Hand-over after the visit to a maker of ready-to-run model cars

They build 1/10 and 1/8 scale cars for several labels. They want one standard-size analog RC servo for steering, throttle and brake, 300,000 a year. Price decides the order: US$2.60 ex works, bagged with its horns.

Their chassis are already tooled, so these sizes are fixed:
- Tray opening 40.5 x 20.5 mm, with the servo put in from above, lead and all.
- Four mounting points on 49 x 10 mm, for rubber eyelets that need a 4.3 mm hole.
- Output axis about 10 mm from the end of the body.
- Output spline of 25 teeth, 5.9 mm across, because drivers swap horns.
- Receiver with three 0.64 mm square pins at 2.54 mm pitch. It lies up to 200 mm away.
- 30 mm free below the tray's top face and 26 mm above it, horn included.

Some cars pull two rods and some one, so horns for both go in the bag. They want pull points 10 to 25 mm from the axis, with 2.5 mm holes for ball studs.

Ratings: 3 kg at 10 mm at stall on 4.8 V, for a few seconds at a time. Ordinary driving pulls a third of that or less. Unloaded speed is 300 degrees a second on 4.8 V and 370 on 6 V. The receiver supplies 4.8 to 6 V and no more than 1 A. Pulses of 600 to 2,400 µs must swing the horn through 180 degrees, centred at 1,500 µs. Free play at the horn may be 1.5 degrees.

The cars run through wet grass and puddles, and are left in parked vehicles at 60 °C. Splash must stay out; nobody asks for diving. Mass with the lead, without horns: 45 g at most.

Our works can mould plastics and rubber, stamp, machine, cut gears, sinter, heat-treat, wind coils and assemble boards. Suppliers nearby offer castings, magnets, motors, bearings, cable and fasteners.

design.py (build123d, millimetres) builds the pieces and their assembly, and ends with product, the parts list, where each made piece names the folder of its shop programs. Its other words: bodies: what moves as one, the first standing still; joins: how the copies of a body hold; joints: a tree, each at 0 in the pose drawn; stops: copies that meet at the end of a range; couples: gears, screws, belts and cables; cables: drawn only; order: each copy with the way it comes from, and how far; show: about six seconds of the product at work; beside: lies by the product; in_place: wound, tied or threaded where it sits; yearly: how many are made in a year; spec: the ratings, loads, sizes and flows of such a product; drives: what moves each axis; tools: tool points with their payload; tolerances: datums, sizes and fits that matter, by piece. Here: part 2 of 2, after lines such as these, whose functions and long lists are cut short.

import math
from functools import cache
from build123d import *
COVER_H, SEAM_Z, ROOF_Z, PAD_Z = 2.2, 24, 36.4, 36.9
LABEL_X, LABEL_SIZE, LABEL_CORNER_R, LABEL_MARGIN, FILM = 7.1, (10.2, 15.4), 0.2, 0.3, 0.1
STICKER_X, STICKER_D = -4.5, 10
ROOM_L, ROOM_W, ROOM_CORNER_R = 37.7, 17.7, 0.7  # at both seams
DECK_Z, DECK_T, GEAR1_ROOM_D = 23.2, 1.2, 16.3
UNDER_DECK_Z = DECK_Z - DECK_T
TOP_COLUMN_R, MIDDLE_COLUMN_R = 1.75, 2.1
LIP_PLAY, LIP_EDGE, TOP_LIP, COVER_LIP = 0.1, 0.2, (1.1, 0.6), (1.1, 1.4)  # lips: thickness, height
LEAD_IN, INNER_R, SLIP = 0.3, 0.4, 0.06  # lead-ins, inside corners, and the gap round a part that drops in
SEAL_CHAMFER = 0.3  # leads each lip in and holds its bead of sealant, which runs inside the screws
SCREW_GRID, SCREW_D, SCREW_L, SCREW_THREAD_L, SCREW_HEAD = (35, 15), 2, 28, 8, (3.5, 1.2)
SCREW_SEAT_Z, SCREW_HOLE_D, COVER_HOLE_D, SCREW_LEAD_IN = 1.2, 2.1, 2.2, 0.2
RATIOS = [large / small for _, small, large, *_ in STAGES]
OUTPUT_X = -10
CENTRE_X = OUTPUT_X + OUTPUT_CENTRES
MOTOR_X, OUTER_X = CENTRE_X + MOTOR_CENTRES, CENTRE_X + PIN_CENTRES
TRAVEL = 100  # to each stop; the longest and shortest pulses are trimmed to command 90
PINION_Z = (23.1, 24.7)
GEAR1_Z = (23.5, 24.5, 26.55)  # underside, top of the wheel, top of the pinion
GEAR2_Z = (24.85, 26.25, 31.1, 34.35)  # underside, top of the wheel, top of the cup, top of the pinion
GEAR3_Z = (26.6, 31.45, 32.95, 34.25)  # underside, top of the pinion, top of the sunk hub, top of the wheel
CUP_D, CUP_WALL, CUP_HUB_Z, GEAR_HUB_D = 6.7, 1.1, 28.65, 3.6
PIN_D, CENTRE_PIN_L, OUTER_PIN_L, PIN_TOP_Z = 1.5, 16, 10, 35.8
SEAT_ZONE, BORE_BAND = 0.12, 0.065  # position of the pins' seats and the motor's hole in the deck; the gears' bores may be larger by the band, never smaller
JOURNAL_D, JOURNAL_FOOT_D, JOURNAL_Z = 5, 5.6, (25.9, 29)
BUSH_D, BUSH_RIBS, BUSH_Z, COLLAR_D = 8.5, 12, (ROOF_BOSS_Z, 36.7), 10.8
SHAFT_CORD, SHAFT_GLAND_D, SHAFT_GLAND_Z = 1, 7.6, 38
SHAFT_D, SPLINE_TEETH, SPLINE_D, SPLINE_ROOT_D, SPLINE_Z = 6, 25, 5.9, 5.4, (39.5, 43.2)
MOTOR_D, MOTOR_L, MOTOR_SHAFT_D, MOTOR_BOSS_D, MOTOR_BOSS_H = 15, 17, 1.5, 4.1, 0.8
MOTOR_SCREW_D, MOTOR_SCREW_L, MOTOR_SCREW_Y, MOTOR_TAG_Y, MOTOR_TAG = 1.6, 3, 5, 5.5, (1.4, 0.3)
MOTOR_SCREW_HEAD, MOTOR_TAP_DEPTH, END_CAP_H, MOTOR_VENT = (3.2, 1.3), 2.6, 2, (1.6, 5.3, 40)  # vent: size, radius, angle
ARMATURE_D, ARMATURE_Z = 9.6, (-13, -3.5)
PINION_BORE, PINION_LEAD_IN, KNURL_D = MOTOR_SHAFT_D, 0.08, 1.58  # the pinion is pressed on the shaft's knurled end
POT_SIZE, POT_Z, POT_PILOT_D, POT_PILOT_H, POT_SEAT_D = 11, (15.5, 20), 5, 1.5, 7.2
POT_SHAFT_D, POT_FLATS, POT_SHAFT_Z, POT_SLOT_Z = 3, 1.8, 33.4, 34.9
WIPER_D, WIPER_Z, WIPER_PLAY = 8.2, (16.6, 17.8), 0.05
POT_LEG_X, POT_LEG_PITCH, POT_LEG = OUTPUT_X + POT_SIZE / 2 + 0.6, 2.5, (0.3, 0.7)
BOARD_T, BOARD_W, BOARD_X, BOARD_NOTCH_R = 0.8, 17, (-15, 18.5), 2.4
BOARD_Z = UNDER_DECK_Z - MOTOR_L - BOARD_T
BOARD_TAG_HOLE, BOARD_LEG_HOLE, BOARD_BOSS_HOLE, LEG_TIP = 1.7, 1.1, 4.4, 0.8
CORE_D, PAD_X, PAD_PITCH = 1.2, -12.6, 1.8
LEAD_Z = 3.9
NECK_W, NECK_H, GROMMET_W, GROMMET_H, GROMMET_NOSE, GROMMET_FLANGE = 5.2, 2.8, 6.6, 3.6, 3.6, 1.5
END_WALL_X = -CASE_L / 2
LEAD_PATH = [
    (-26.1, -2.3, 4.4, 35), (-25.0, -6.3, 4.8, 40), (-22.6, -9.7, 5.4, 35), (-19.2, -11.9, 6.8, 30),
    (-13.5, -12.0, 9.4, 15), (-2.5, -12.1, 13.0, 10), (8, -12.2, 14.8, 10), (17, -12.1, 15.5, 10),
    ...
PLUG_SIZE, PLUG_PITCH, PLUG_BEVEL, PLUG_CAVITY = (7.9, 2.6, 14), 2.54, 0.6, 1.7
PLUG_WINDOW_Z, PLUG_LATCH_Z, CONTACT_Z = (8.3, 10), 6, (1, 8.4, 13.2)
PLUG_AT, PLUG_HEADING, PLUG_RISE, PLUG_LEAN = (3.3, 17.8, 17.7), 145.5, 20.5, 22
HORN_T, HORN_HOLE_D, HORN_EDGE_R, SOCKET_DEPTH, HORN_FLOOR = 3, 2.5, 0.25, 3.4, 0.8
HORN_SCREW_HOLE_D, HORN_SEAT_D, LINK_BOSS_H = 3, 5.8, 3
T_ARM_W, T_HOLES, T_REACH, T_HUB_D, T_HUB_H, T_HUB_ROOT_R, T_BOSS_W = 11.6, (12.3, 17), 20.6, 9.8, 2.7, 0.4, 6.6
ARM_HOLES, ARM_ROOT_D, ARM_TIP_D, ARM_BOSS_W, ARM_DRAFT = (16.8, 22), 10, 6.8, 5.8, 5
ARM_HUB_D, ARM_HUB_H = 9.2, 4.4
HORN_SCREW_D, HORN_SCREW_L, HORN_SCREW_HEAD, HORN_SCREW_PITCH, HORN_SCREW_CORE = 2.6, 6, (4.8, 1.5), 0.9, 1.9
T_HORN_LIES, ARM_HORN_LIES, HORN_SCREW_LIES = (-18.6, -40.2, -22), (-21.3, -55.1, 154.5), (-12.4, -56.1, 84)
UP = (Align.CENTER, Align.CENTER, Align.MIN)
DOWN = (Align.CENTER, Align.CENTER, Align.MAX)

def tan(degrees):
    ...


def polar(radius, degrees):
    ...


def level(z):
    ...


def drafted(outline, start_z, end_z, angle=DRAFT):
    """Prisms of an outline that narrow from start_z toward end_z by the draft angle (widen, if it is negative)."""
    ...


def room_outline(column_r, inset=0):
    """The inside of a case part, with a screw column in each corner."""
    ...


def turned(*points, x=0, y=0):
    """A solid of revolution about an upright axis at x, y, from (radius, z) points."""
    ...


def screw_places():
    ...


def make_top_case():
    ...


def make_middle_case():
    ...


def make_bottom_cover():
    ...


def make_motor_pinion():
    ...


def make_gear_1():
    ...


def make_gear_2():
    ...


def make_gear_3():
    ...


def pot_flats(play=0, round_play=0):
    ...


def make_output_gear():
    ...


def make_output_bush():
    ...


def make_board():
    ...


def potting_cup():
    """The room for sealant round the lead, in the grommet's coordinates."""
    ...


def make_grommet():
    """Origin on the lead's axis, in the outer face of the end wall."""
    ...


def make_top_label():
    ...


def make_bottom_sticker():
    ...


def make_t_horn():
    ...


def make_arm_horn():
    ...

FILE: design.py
# ---------------------------------------------------------------- bought parts

def pan_screw(d, length, head_d, head_h, point=0.3):
    """Pan head with a cross recess; the shank points down from the bearing face."""
    with BuildPart() as screw:
        Cylinder(head_d / 2, head_h, align=UP)
        fillet(screw.edges().sort_by(Axis.Z)[-1], 0.55 * head_h)
        Cylinder(d / 2, length, align=DOWN)
        chamfer(screw.edges().sort_by(Axis.Z)[0], point)
        for normal in ((1, 0, 0), (0, 1, 0)):
            with BuildSketch(Plane((0, 0, head_h), x_dir=(-normal[1], normal[0], 0), z_dir=normal)):
                Polygon((-0.3 * head_d, 0), (-0.08 * head_d, -0.75 * head_h), (0.08 * head_d, -0.75 * head_h), (0.3 * head_d, 0), align=None)
            extrude(amount=0.065 * head_d, both=True, mode=Mode.SUBTRACT)
    return screw.part


@cache
def make_case_screw():
    return pan_screw(SCREW_D, SCREW_L, *SCREW_HEAD)


@cache
def make_motor_screw():
    return pan_screw(MOTOR_SCREW_D, MOTOR_SCREW_L, *MOTOR_SCREW_HEAD, 0.19)


@cache
def make_horn_screw():
    core_r, crest_r, pitch = HORN_SCREW_CORE / 2, HORN_SCREW_D / 2, HORN_SCREW_PITCH
    start = 0.4 - HORN_SCREW_L
    with BuildPart() as screw:
        add(pan_screw(HORN_SCREW_CORE, HORN_SCREW_L, *HORN_SCREW_HEAD, 0.1))
        add(turned((0, 0), (crest_r + 0.4, 0), (crest_r - 0.1, -0.5), (core_r - 0.1, -1.1), (0, -1.1)))
        # coarse self-tapping thread
        for turn in range(int((-start - 0.8) / pitch)):
            z = start + turn * pitch
            flank = Face(Wire.make_polygon([(core_r - 0.1, 0, z - 0.3), (crest_r, 0, z - 0.06), (crest_r, 0, z + 0.06), (core_r - 0.1, 0, z + 0.3)]))
            sweep(flank, Edge.make_helix(pitch, pitch, core_r, (0, 0, z)), is_frenet=True)
    return screw.part


@cache
def make_pin(length):
    with BuildPart() as pin:
        Cylinder(PIN_D / 2, length, align=UP)
        chamfer(pin.edges().filter_by(GeomType.CIRCLE), 0.15)
    return pin.part


@cache
def make_o_ring(bore, cord):
    with BuildPart() as ring:
        Torus((bore + cord) / 2, cord / 2)
    return ring.part


def seam_bead(column_r):
    """Sealant as the closed seam shapes it: dispensed round the foot of the lip, it fills the chamfer and the lip's play."""
    with BuildPart() as bead:
        add(drafted(room_outline(column_r, -SEAL_CHAMFER), 0, SEAL_CHAMFER, 45))
        extrude(room_outline(column_r, LIP_PLAY), SEAL_CHAMFER, mode=Mode.SUBTRACT)
    return bead.part


@cache
def make_upper_seam_seal():
    return seam_bead(TOP_COLUMN_R)


@cache
def make_lower_seam_seal():
    return seam_bead(MIDDLE_COLUMN_R)


@cache
def make_lead_seal():
    """Sealant in the grommet's cup; it wets the cores and fills the grooves between them."""
    with BuildPart() as seal:
        add(potting_cup())
        with BuildSketch(Plane.YZ):
            with GridLocations(CORE_D, 0, 3, 1):
                Circle(CORE_D / 2 + 0.01)
        extrude(amount=GROMMET_W, both=True, mode=Mode.SUBTRACT)
    return seal.part


@cache
def make_motor():
    """Origin in the front face; the shaft points up."""
    with BuildPart() as motor:
        Cylinder(MOTOR_D / 2, MOTOR_L, align=DOWN)
        fillet(motor.edges().filter_by(GeomType.CIRCLE), 0.5)
        Cylinder(MOTOR_BOSS_D / 2, MOTOR_BOSS_H, align=UP)
        with Locations((0, 0, -MOTOR_L)):
            Cylinder(MOTOR_BOSS_D / 2, BOARD_T + 0.4, align=DOWN)
            with GridLocations(0, 2 * MOTOR_TAG_Y, 1, 2):
                Box(*MOTOR_TAG, BOARD_T + LEG_TIP, align=DOWN)
        with Locations((0, 0, -MOTOR_L + 0.3)):
            Cylinder(MOTOR_SHAFT_D / 2 + 0.02, 2 * MOTOR_L, align=UP, mode=Mode.SUBTRACT)
        with Locations((0, 0, ARMATURE_Z[0] - 0.2)):
            Cylinder(ARMATURE_D / 2 + 0.3, ARMATURE_Z[1] - ARMATURE_Z[0] + 0.4, align=UP, mode=Mode.SUBTRACT)
        with GridLocations(0, 2 * MOTOR_SCREW_Y, 1, 2):
            Hole(MOTOR_SCREW_D / 2, MOTOR_TAP_DEPTH)
        # vent in the face, and the seam of the brush cap
        with Locations(polar(*MOTOR_VENT[1:])):
            Hole(MOTOR_VENT[0] / 2, 1)
        with Locations((0, 0, END_CAP_H - MOTOR_L)):
            Torus(MOTOR_D / 2, 0.15, mode=Mode.SUBTRACT)
    return motor.part


@cache
def make_motor_rotor():
    with BuildPart() as rotor:
        with Locations((0, 0, -MOTOR_L + 0.5)):
            Cylinder(MOTOR_SHAFT_D / 2, MOTOR_L - 0.5 + PINION_Z[1] - UNDER_DECK_Z, align=UP)
        with Locations((0, 0, PINION_Z[0] - UNDER_DECK_Z)):
            Cylinder(KNURL_D / 2, PINION_Z[1] - PINION_Z[0], align=UP)
        chamfer(rotor.edges().sort_by(Axis.Z)[-1], 0.15)
        with Locations((0, 0, ARMATURE_Z[0])):
            Cylinder(ARMATURE_D / 2, ARMATURE_Z[1] - ARMATURE_Z[0], align=UP)
    return rotor.part


@cache
def make_potentiometer():
    bottom, top = POT_Z
    leg_x = POT_LEG_X - OUTPUT_X
    with BuildPart() as pot:
        with BuildSketch(level(bottom)):
            RectangleRounded(POT_SIZE, POT_SIZE, 1)
        extrude(amount=top - bottom)
        with Locations((0, 0, top)):
            Cylinder(POT_PILOT_D / 2, POT_PILOT_H, align=UP)
        with GridLocations(0, POT_LEG_PITCH, 1, 3):
            with Locations((leg_x + POT_LEG[0] / 2, 0, bottom + 1)):
                Box(1.5, POT_LEG[1], POT_LEG[0], align=(Align.MAX, Align.CENTER, Align.MAX))
                Box(*POT_LEG, bottom + 1 - BOARD_Z + LEG_TIP, align=(Align.MAX, Align.CENTER, Align.MAX))
        with Locations((0, 0, WIPER_Z[0] - WIPER_PLAY)):
            Cylinder((POT_SHAFT_D + WIPER_PLAY) / 2, POT_SIZE, align=UP, mode=Mode.SUBTRACT)
            Cylinder(WIPER_D / 2 + 0.2, WIPER_Z[1] - WIPER_Z[0] + 2 * WIPER_PLAY, align=UP, mode=Mode.SUBTRACT)
    return pot.part


@cache
def make_potentiometer_shaft():
    start, flats_z = WIPER_Z[0], JOURNAL_Z[1] - 0.3
    with BuildPart() as shaft:
        with Locations((0, 0, start)):
            Cylinder(WIPER_D / 2, WIPER_Z[1] - start, align=UP)
            Cylinder(POT_SHAFT_D / 2, flats_z - start, align=UP)
        extrude(level(flats_z) * pot_flats(), POT_SHAFT_Z - flats_z)
        chamfer(shaft.faces().sort_by(Axis.Z)[-1].edges(), LEAD_IN)
    return shaft.part


@cache
def make_plug_housing():
    """The lead enters at z = 0; the white core lies toward +x, the latch windows toward +y."""
    width, thickness, length = PLUG_SIZE
    window_from, window_to = PLUG_WINDOW_Z
    with BuildPart() as plug:
        Box(width, thickness, length, align=UP)
        chamfer(plug.faces().sort_by(Axis.Z)[-1].edges().filter_by(Axis.Y), PLUG_BEVEL)
        with BuildSketch() as section:
            Rectangle(width, thickness)
            chamfer(section.vertices().group_by(Axis.Y)[0], PLUG_BEVEL)
        extrude(amount=length, mode=Mode.INTERSECT)
        with GridLocations(PLUG_PITCH, 0, 3, 1):
            Box(PLUG_CAVITY, PLUG_CAVITY, CONTACT_Z[2] + 0.1, align=UP, mode=Mode.SUBTRACT)
            Box(1, 1, length, align=UP, mode=Mode.SUBTRACT)
        # the window, and the slits that free three latches
        with Locations((0, PLUG_CAVITY / 2 - 0.1, window_from)):
            Box(width, thickness, window_to - window_from, align=(Align.CENTER, Align.MIN, Align.MIN), mode=Mode.SUBTRACT)
        with Locations([(k * PLUG_PITCH + side * (PLUG_CAVITY / 2 - 0.15), 0, PLUG_LATCH_Z) for k in (-1, 0, 1) for side in (-1, 1)]):
            Box(0.3, thickness, window_from - PLUG_LATCH_Z, align=(Align.CENTER, Align.MIN, Align.MIN), mode=Mode.SUBTRACT)
    return plug.part


@cache
def make_plug_contact():
    start, box_from, end = CONTACT_Z
    size = PLUG_CAVITY - 0.06
    with BuildPart() as contact:
        with Locations((0, 0, start)):
            Cylinder(size / 2 - 0.05, box_from - start, align=UP)
            Cylinder(CORE_D / 2 + 0.02, 3.5, align=UP, mode=Mode.SUBTRACT)
        with Locations((0, 0, box_from)):
            Box(size, size, end - box_from, align=UP)
        with Locations((0, 0, box_from - 1)):
            Box(0.64, 0.64, end, align=UP, mode=Mode.SUBTRACT)
    return contact.part



def across(heading, lean):
    """From the middle core toward the white one: upright, leaning to the left of the heading."""
    left = Vector(0, 0, 1).cross(heading).normalized()
    return heading.cross(left) * math.cos(math.radians(lean)) + left * math.sin(math.radians(lean))


PLUG_WAY = (polar(1, PLUG_HEADING) + Vector(0, 0, tan(PLUG_RISE))).normalized()
PLUG_PLANE = Plane(PLUG_AT, x_dir=across(PLUG_WAY, PLUG_LEAN), z_dir=PLUG_WAY)


def core(side, finish):
    """One core of the lead, from its pad to its contact: side 1 white, 0 red, -1 black."""
    out = Vector(-1, 0, 0)
    nose = Vector(END_WALL_X - GROMMET_NOSE, 0, LEAD_Z)
    inner = Vector(-ROOM_L / 2 + SLIP + GROMMET_FLANGE, 0, LEAD_Z)
    edge = Vector(BOARD_X[0], 0, BOARD_Z - CORE_D / 2)
    points = [(Vector(PAD_X + 1, -side * PAD_PITCH, edge.Z), out), *((p + Vector(0, -side * CORE_D, 0), out) for p in (edge, inner, nose))]
    middle = [nose, *(Vector(x, y, z) for x, y, z, _ in LEAD_PATH), PLUG_PLANE.origin]
    for before, here, after, row in zip(middle, middle[1:], middle[2:], LEAD_PATH):
        heading = ((here - before).normalized() + (after - here).normalized()).normalized()
        points.append((here + across(heading, row[3]) * side * CORE_D, heading))
    points += [(PLUG_PLANE.from_local_coords((side * PLUG_PITCH, 0, z)), PLUG_WAY) for z in (0, CONTACT_Z[0] + 3)]
    return {"d": CORE_D, "finish": finish, "through": [["case", tuple(point), tuple(way)] for point, way in points]}


def lying(piece, x, y, heading, tilt):
    turn = Rot(0, 0, heading) * tilt
    return Pos(x, y, -(turn * piece).bounding_box().min.Z) * turn


def resting_tilt(rims, up):
    up = Vector(up)
    for _ in range(8):
        downhill = -Vector(up.X, up.Y).normalized()
        a, b, c = (Vector(x, y, z) + downhill * radius for x, y, z, radius in rims)
        up = (b - a).cross(c - a).normalized()
    return Plane((0, 0, 0), x_dir=Vector(1, 0, 0) - up * up.X, z_dir=up).location.inverse()


T_TIP = T_REACH - T_ARM_W / 2
T_HORN_TILT = resting_tilt([(T_HOLES[0], 0, -LINK_BOSS_H, T_BOSS_W / 2 - LINK_BOSS_H * tan(1)), (0, T_TIP, 0, T_ARM_W / 2), (-T_TIP, 0, 0, T_ARM_W / 2)], (1, -1, 10))
ARM_HORN_TILT = resting_tilt([(0, 0, 0, ARM_ROOT_D / 2), (ARM_HOLES[1], 0, 0, ARM_TIP_D / 2),
                              (0, 0, HORN_T + ARM_HUB_H - HORN_EDGE_R, ARM_HUB_D / 2 - ARM_HUB_H * tan(1))], (0, -1, 0))
HORN_SCREW_TILT = Rot(0, 90 - math.degrees(math.atan((HORN_SCREW_HEAD[0] - HORN_SCREW_D) / 2 / (HORN_SCREW_L - 0.5))), 0)

if __name__ == "__main__":
    assembly = Compound(children=[
        Location((0, 0, 0)) * make_middle_case(),  # Middle case-1
        Location((0, 0, 0)) * make_top_case(),  # Top case-1
        Location((0, 0, 0)) * make_bottom_cover(),  # Bottom cover-1
        *[Location((x, y, SCREW_SEAT_Z), (180, 0, 25)) * make_case_screw() for x, y in screw_places()],  # Case screw
        Location((0, 0, SEAM_Z)) * make_upper_seam_seal(),  # Upper seam seal-1
        Location((0, 0, COVER_H)) * make_lower_seam_seal(),  # Lower seam seal-1
        Location((OUTPUT_X, 0, 0)) * make_output_gear(),  # Output gear-1
        Location((OUTPUT_X, 0, BUSH_Z[0])) * make_output_bush(),  # Output bush-1
        Location((OUTPUT_X, 0, (BUSH_Z[1] + SHAFT_GLAND_Z) / 2)) * make_o_ring(SHAFT_D, SHAFT_CORD),  # Shaft seal-1
        Location((CENTRE_X, 0, 0)) * make_gear_1(),  # First gear-1
        Location((OUTER_X, 0, 0)) * make_gear_2(),  # Second gear-1
        Location((CENTRE_X, 0, 0)) * make_gear_3(),  # Third gear-1
        Location((CENTRE_X, 0, PIN_TOP_Z - CENTRE_PIN_L)) * make_pin(CENTRE_PIN_L),  # Centre pin-1
        Location((OUTER_X, 0, PIN_TOP_Z - OUTER_PIN_L)) * make_pin(OUTER_PIN_L),  # Outer pin-1
        Location((MOTOR_X, 0, UNDER_DECK_Z)) * make_motor(),  # Motor-1
        Location((MOTOR_X, 0, UNDER_DECK_Z)) * make_motor_rotor(),  # Motor rotor-1
        Location((MOTOR_X, 0, PINION_Z[0]), (0, 0, 180)) * make_motor_pinion(),  # Motor pinion-1
        *[Location((MOTOR_X, side * MOTOR_SCREW_Y, DECK_Z)) * make_motor_screw() for side in (1, -1)],  # Motor screw
        Location((OUTPUT_X, 0, 0)) * make_potentiometer(),  # Potentiometer-1
        Location((OUTPUT_X, 0, 0)) * make_potentiometer_shaft(),  # Potentiometer shaft-1
        Location((0, 0, BOARD_Z)) * make_board(),  # Board-1
        Location((END_WALL_X, 0, LEAD_Z)) * make_grommet(),  # Grommet-1
        Location((END_WALL_X, 0, LEAD_Z)) * make_lead_seal(),  # Lead seal-1
        PLUG_PLANE.location * make_plug_housing(),  # Plug housing-1
        *[PLUG_PLANE.location * Pos(side * PLUG_PITCH, 0, 0) * make_plug_contact() for side in (1, 0, -1)],  # Plug contact
        Location((LABEL_X, 0, PAD_Z - FILM)) * make_top_label(),  # Top label-1
        Location((STICKER_X, 0, 0)) * make_bottom_sticker(),  # Bottom sticker-1
        lying(make_t_horn(), *T_HORN_LIES, T_HORN_TILT) * make_t_horn(),  # T horn-1
        lying(make_arm_horn(), *ARM_HORN_LIES, ARM_HORN_TILT) * make_arm_horn(),  # Arm horn-1
        lying(make_horn_screw(), *HORN_SCREW_LIES, HORN_SCREW_TILT) * make_horn_screw(),  # Horn screw-1
    ])

STALL_TORQUE, PEAK_TORQUE, RATED_KG, RATED_ARM = 0.295, 0.37, 3, 10
ABOVE, BELOW, UPRIGHT = [0, 0, 1], [0, 0, -1], [0, 0, 1]
MOTOR = "brushed iron-core DC motor 15 x 17 mm, 4.8 to 6 V; at 4.8 V 14600 rpm, 0.7 A and 1.65 mNm at stall, 1.5 mm shaft with a knurled end; clockwise seen from the shaft with plus on its marked tag"
POTENTIOMETER = "servo potentiometer 11 mm square, 5 kohm linear, 220 degrees, flatted 3 mm steel shaft"
PLUG = "servo plug, JR type, three crimp sockets at 2.54 mm, 6 V 3 A, on a flat 26 AWG lead"
SEALANT = {"bought": "neutral-cure RTV silicone sealant, black, dispensed", "material": "silicone", "finish": "black rubber", "grams": 0.01}
CASE_BLACK, HORN_BLACK, GEAR_WHITE = "#26272a plastic", "#1e2022 plastic", "#f0eee6 plastic"

product = {
    "name": "Standard analog RC servo",
    "yearly": 300000,
    "pieces": {
        "Top case": {"folder": "top_case", "material": "ABS", "finish": CASE_BLACK},
        "Middle case": {"folder": "middle_case", "material": "ABS", "finish": CASE_BLACK},
        "Bottom cover": {"folder": "bottom_cover", "material": "ABS", "finish": CASE_BLACK},
        "Output gear": {"folder": "output_gear", "material": "acetal (POM)", "finish": GEAR_WHITE},
        "Third gear": {"folder": "third_gear", "material": "PA6", "finish": GEAR_WHITE},
        "Second gear": {"folder": "second_gear", "material": "acetal (POM)", "finish": GEAR_WHITE},
        "First gear": {"folder": "first_gear", "material": "PA6", "finish": GEAR_WHITE},
        "Motor pinion": {"folder": "motor_pinion", "material": "brass C360", "finish": "brass"},
        "Output bush": {"folder": "output_bush", "material": "PA6", "finish": GEAR_WHITE},
        "Board": {"folder": "board", "material": "FR4", "finish": "green plastic"},
        "Grommet": {"folder": "grommet", "material": "rubber NBR", "finish": "black rubber"},
        "Top label": {"folder": "top_label", "material": "PET", "finish": "#e4e2d8 plastic"},
        "Bottom sticker": {"folder": "bottom_sticker", "material": "PET", "finish": "#f2e23c plastic"},
        "T horn": {"folder": "t_horn", "material": "PA6", "finish": HORN_BLACK},
        "Arm horn": {"folder": "arm_horn", "material": "PA6", "finish": HORN_BLACK},
        "Motor": {"bought": MOTOR, "material": "steel", "finish": "zinc steel", "grams": 10.5,
                  "threads": [{"male": False, "d": MOTOR_SCREW_D, "pitch": 0.35, "from": [0, y, 0], "to": [0, y, -MOTOR_TAP_DEPTH]} for y in (MOTOR_SCREW_Y, -MOTOR_SCREW_Y)]},
        "Motor rotor": {"bought": MOTOR, "material": "steel", "finish": "steel", "grams": 4.4},
        "Potentiometer": {"bought": POTENTIOMETER, "material": "PBT-GF30", "finish": "black plastic", "grams": 1.2},
        "Potentiometer shaft": {"bought": POTENTIOMETER, "material": "steel", "finish": "steel", "grams": 1},
        "Plug housing": {"bought": PLUG, "material": "PA6", "finish": CASE_BLACK, "grams": 0.2},
        "Plug contact": {"bought": PLUG, "material": "phosphor bronze", "finish": "tin", "grams": 0.07},
        "Centre pin": {"bought": "hardened and ground dowel pin ISO 8734 1.5 x 16", "material": "bearing steel 100Cr6", "finish": "steel", "grams": 0.22},
        "Outer pin": {"bought": "hardened and ground dowel pin ISO 8734 1.5 x 10", "material": "bearing steel 100Cr6", "finish": "steel", "grams": 0.14},
        "Case screw": {"bought": "thread-forming pan-head screw for plastics 2 x 28, plain 2 mm shank, cross recess", "material": "steel", "finish": "blackened steel", "grams": 0.7,
                       "threads": [{"male": True, "d": SCREW_D, "pitch": -0.6, "from": [0, 0, SCREW_THREAD_L - SCREW_L], "to": [0, 0, -SCREW_L]}]},
        "Horn screw": {"bought": "thread-forming pan-head screw for plastics 2.6 x 6, cross recess", "material": "steel", "finish": "blackened steel", "grams": 0.4},
        "Motor screw": {"bought": "ISO7045 M1.6x3"},  # bought with a locking patch on the thread
        "Shaft seal": {"bought": "ORING 6x1"},
        "Upper seam seal": SEALANT,
        "Lower seam seal": SEALANT,
        "Lead seal": SEALANT,
    },
    "bodies": {
        "case": ["Middle case-1"],
        "output": ["Output gear-1", "Potentiometer shaft-1"],
        "third gear": ["Third gear-1"],
        "second gear": ["Second gear-1"],
        "first gear": ["First gear-1"],
        "rotor": ["Motor rotor-1", "Motor pinion-1"],
    },
    "joins": [
        ["Motor pinion-1", "Motor rotor-1", "press"],
        ["Centre pin-1", "Middle case-1", "press"],
        ["Outer pin-1", "Middle case-1", "press"],
        ["Output bush-1", "Top case-1", "press"],
        ["Potentiometer-1", "Middle case-1", "snap"],
        ["Motor-1", "Board-1", "solder"],
        ["Potentiometer-1", "Board-1", "solder"],
        ["Top label-1", "Top case-1", "glue"],
        ["Bottom sticker-1", "Bottom cover-1", "glue"],
    ],
    "joints": [
        {"name": "output", "type": "hinge", "on": "case", "moves": "output", "at": [OUTPUT_X, 0, BUSH_Z[0]], "axis": UPRIGHT, "range": [-TRAVEL, TRAVEL]},
        {"name": "third gear", "type": "hinge", "on": "case", "moves": "third gear", "at": [CENTRE_X, 0, GEAR3_Z[1]], "axis": UPRIGHT},
        {"name": "second gear", "type": "hinge", "on": "case", "moves": "second gear", "at": [OUTER_X, 0, GEAR2_Z[2]], "axis": UPRIGHT},
        {"name": "first gear", "type": "hinge", "on": "case", "moves": "first gear", "at": [CENTRE_X, 0, GEAR1_Z[1]], "axis": UPRIGHT},
        {"name": "rotor", "type": "hinge", "on": "case", "moves": "rotor", "at": [MOTOR_X, 0, UNDER_DECK_Z], "axis": UPRIGHT},
    ],
    "stops": [{"joint": "output", "at": end, "between": ["Output gear-1", "Top case-1"]} for end in (-TRAVEL, TRAVEL)],
    "couples": [
        {"follows": "third gear", "drive": "output", "ratio": -RATIOS[3], "between": ["Third gear-1", "Output gear-1"]},
        {"follows": "second gear", "drive": "third gear", "ratio": -RATIOS[2], "between": ["Second gear-1", "Third gear-1"]},
        {"follows": "first gear", "drive": "second gear", "ratio": -RATIOS[1], "between": ["First gear-1", "Second gear-1"]},
        {"follows": "rotor", "drive": "first gear", "ratio": -RATIOS[0], "between": ["Motor pinion-1", "First gear-1"]},
    ],
    # Behind 0.3 ohm of lead and bridge: 1.58 mNm x 292 x 0.65 = 0.30 N m at stall and 300 degrees a second unloaded at 4.8 V; 0.37 N m and 370 at 6 V.
    "drives": [{"joint": "output", "by": ["Motor-1", "Motor rotor-1"], "rated": STALL_TORQUE, "peak": PEAK_TORQUE, "speed": 370, "brake": False}],
    "tools": [{"on": "Output gear-1", "at": [OUTPUT_X + RATED_ARM, 0, SPLINE_Z[1]], "payload_kg": RATED_KG}],
    # Supply: one rail, 4.8 to 6 V from the receiver, 0.9 A at stall; red core to J1.2, black core to J1.3 (26 AWG, 2 A).
    # Signal: white core to J1.1, through R1 to the pulse input of the servo controller U1, an M51660L
    # Motor: its two tags are soldered into the board at M1, on the bridge Q3 to Q6 (4 A), which U1 switches; resistors hold its gates off.
    # Potentiometer: its three legs are soldered in at RV1, between U1's regulator and the trimmer RV3; the wiper goes to U1.
    # There is no brake, fuse or stop button: taking away the supply stops the servo.
    "cables": [core(1, "white plastic"), core(0, "#c8382e plastic"), core(-1, "black plastic")],
    "tolerances": {
        "Middle case": {"datums": [[CENTRE_X, GEAR_HUB_D, DECK_Z], [OUTPUT_X, JOURNAL_D / 2, JOURNAL_Z[1] - 1]],
                        "features": [{"at": [x, 0, z], "position": SEAT_ZONE} for x, z in ((CENTRE_X, DECK_Z - 0.5), (OUTER_X, CUP_HUB_Z - 1), (MOTOR_X, DECK_Z - 0.5))]},
        **{gear: {"features": [{"at": [0, 0, z], "size": [0, BORE_BAND]}]} for gear, z in (("First gear", GEAR1_Z[1]), ("Second gear", GEAR2_Z[2]), ("Third gear", GEAR3_Z[1]))},
    },
    "beside": ["T horn-1", "Arm horn-1", "Horn screw-1"],
    "order": [
        {"put": ["Middle case-1"]},
        # Both pins are pressed to height by a ram that stops on the seam face, over an anvil in the empty bay.
        {"put": ["Centre pin-1", "Outer pin-1"], "from": ABOVE, "travel": 18},
        # A ram on its body snaps the potentiometer in, before the board covers it.
        {"put": ["Potentiometer-1", "Potentiometer shaft-1"], "from": BELOW, "travel": 35},
        {"group": "motor", "steps": [
            {"put": ["Motor-1", "Motor rotor-1"]},
            {"put": ["Motor pinion-1"], "from": ABOVE, "travel": 6},
        ]},
        # The marked tag goes toward -y, to M1.1: the motor then turns output and wiper clockwise when that pad is positive.
        {"put": ["@motor"], "from": BELOW, "travel": 26},
        {"put": ["Motor screw-1", "Motor screw-2"], "from": ABOVE, "travel": 16},
        # The board goes over the legs and tags, down to the motor's end, and is soldered there with nothing under strain.
        {"put": ["Board-1"], "from": BELOW, "travel": 14},
        # The grommet is threaded on the lead and potted before that is soldered to the board, and is seated now
        {"group": "lead", "steps": [
            {"put": ["Grommet-1"]},
            {"put": ["Lead seal-1"], "in_place": "poured"},
        ]},
        {"put": ["@lead"], "from": BELOW, "travel": 6},
        # The two nylon gears are conditioned to room air before they are fitted.
        {"put": ["First gear-1"], "from": ABOVE, "travel": 14},
        {"put": ["Second gear-1"], "from": ABOVE, "travel": 14},
        # The potentiometer's shaft is turned to mid travel; its flats key the output gear with the tab between the stops. The train gets PAO grease.
        {"put": ["Output gear-1"], "from": ABOVE, "travel": 12},
        {"put": ["Third gear-1"], "from": ABOVE, "travel": 18},
        {"group": "top", "steps": [
            {"put": ["Top case-1"]},
            {"put": ["Shaft seal-1"], "from": BELOW, "travel": 16},
            {"put": ["Output bush-1"], "from": BELOW, "travel": 16},
        ]},
        {"put": ["Upper seam seal-1"], "in_place": "poured"},

        {"put": ["@top"], "from": ABOVE, "travel": 22},
        # With the bottom still open, the trimmers under the board are set against a protractor: RV2 for 180 degrees
        # between 600 and 2400 microseconds, RV3 for mid travel at 1500. The board is then lacquered.
        {"group": "cover", "steps": [
            {"put": ["Bottom cover-1"]},
            {"put": ["Lower seam seal-1"], "in_place": "poured"},
        ]},
        {"put": ["@cover"], "from": BELOW, "travel": 8},
        # 0.09 N m, of which forming the thread takes half: about 110 N, or 19 MPa under each head.
        {"put": [f"Case screw-{k}" for k in (1, 2, 3, 4)], "from": BELOW, "travel": 32},
        {"put": ["Top label-1"], "from": ABOVE, "travel": 8},
        {"put": ["Bottom sticker-1"], "from": BELOW, "travel": 4},
        {"put": ["Plug housing-1", "Plug contact-1", "Plug contact-2", "Plug contact-3"], "from": [0, 1, 0], "travel": 15},
        {"put": ["T horn-1", "Arm horn-1", "Horn screw-1"], "from": ABOVE, "travel": 15},
    ],
    "show": [
        {"move": {"output": 45}, "seconds": 0.8},
        {"move": {"output": -45}, "seconds": 1.2},
        {"move": {"output": 90}, "seconds": 1.4},
        {"move": {"output": -90}, "seconds": 1.7},
        {"move": {"output": 0}, "seconds": 0.9},
    ],
    "spec": {
        "grams": 40,
        "volts": 6,
        "loads": [
            {"joint": "output", "newton_metres": PEAK_TORQUE},
            {"on": "Output gear-1", "newtons": 1000 * STALL_TORQUE / RATED_ARM, "way": [0, 1, 0], "at": [OUTPUT_X, 0, SPLINE_Z[1]]},  # the link's pull
        ],
    },
}
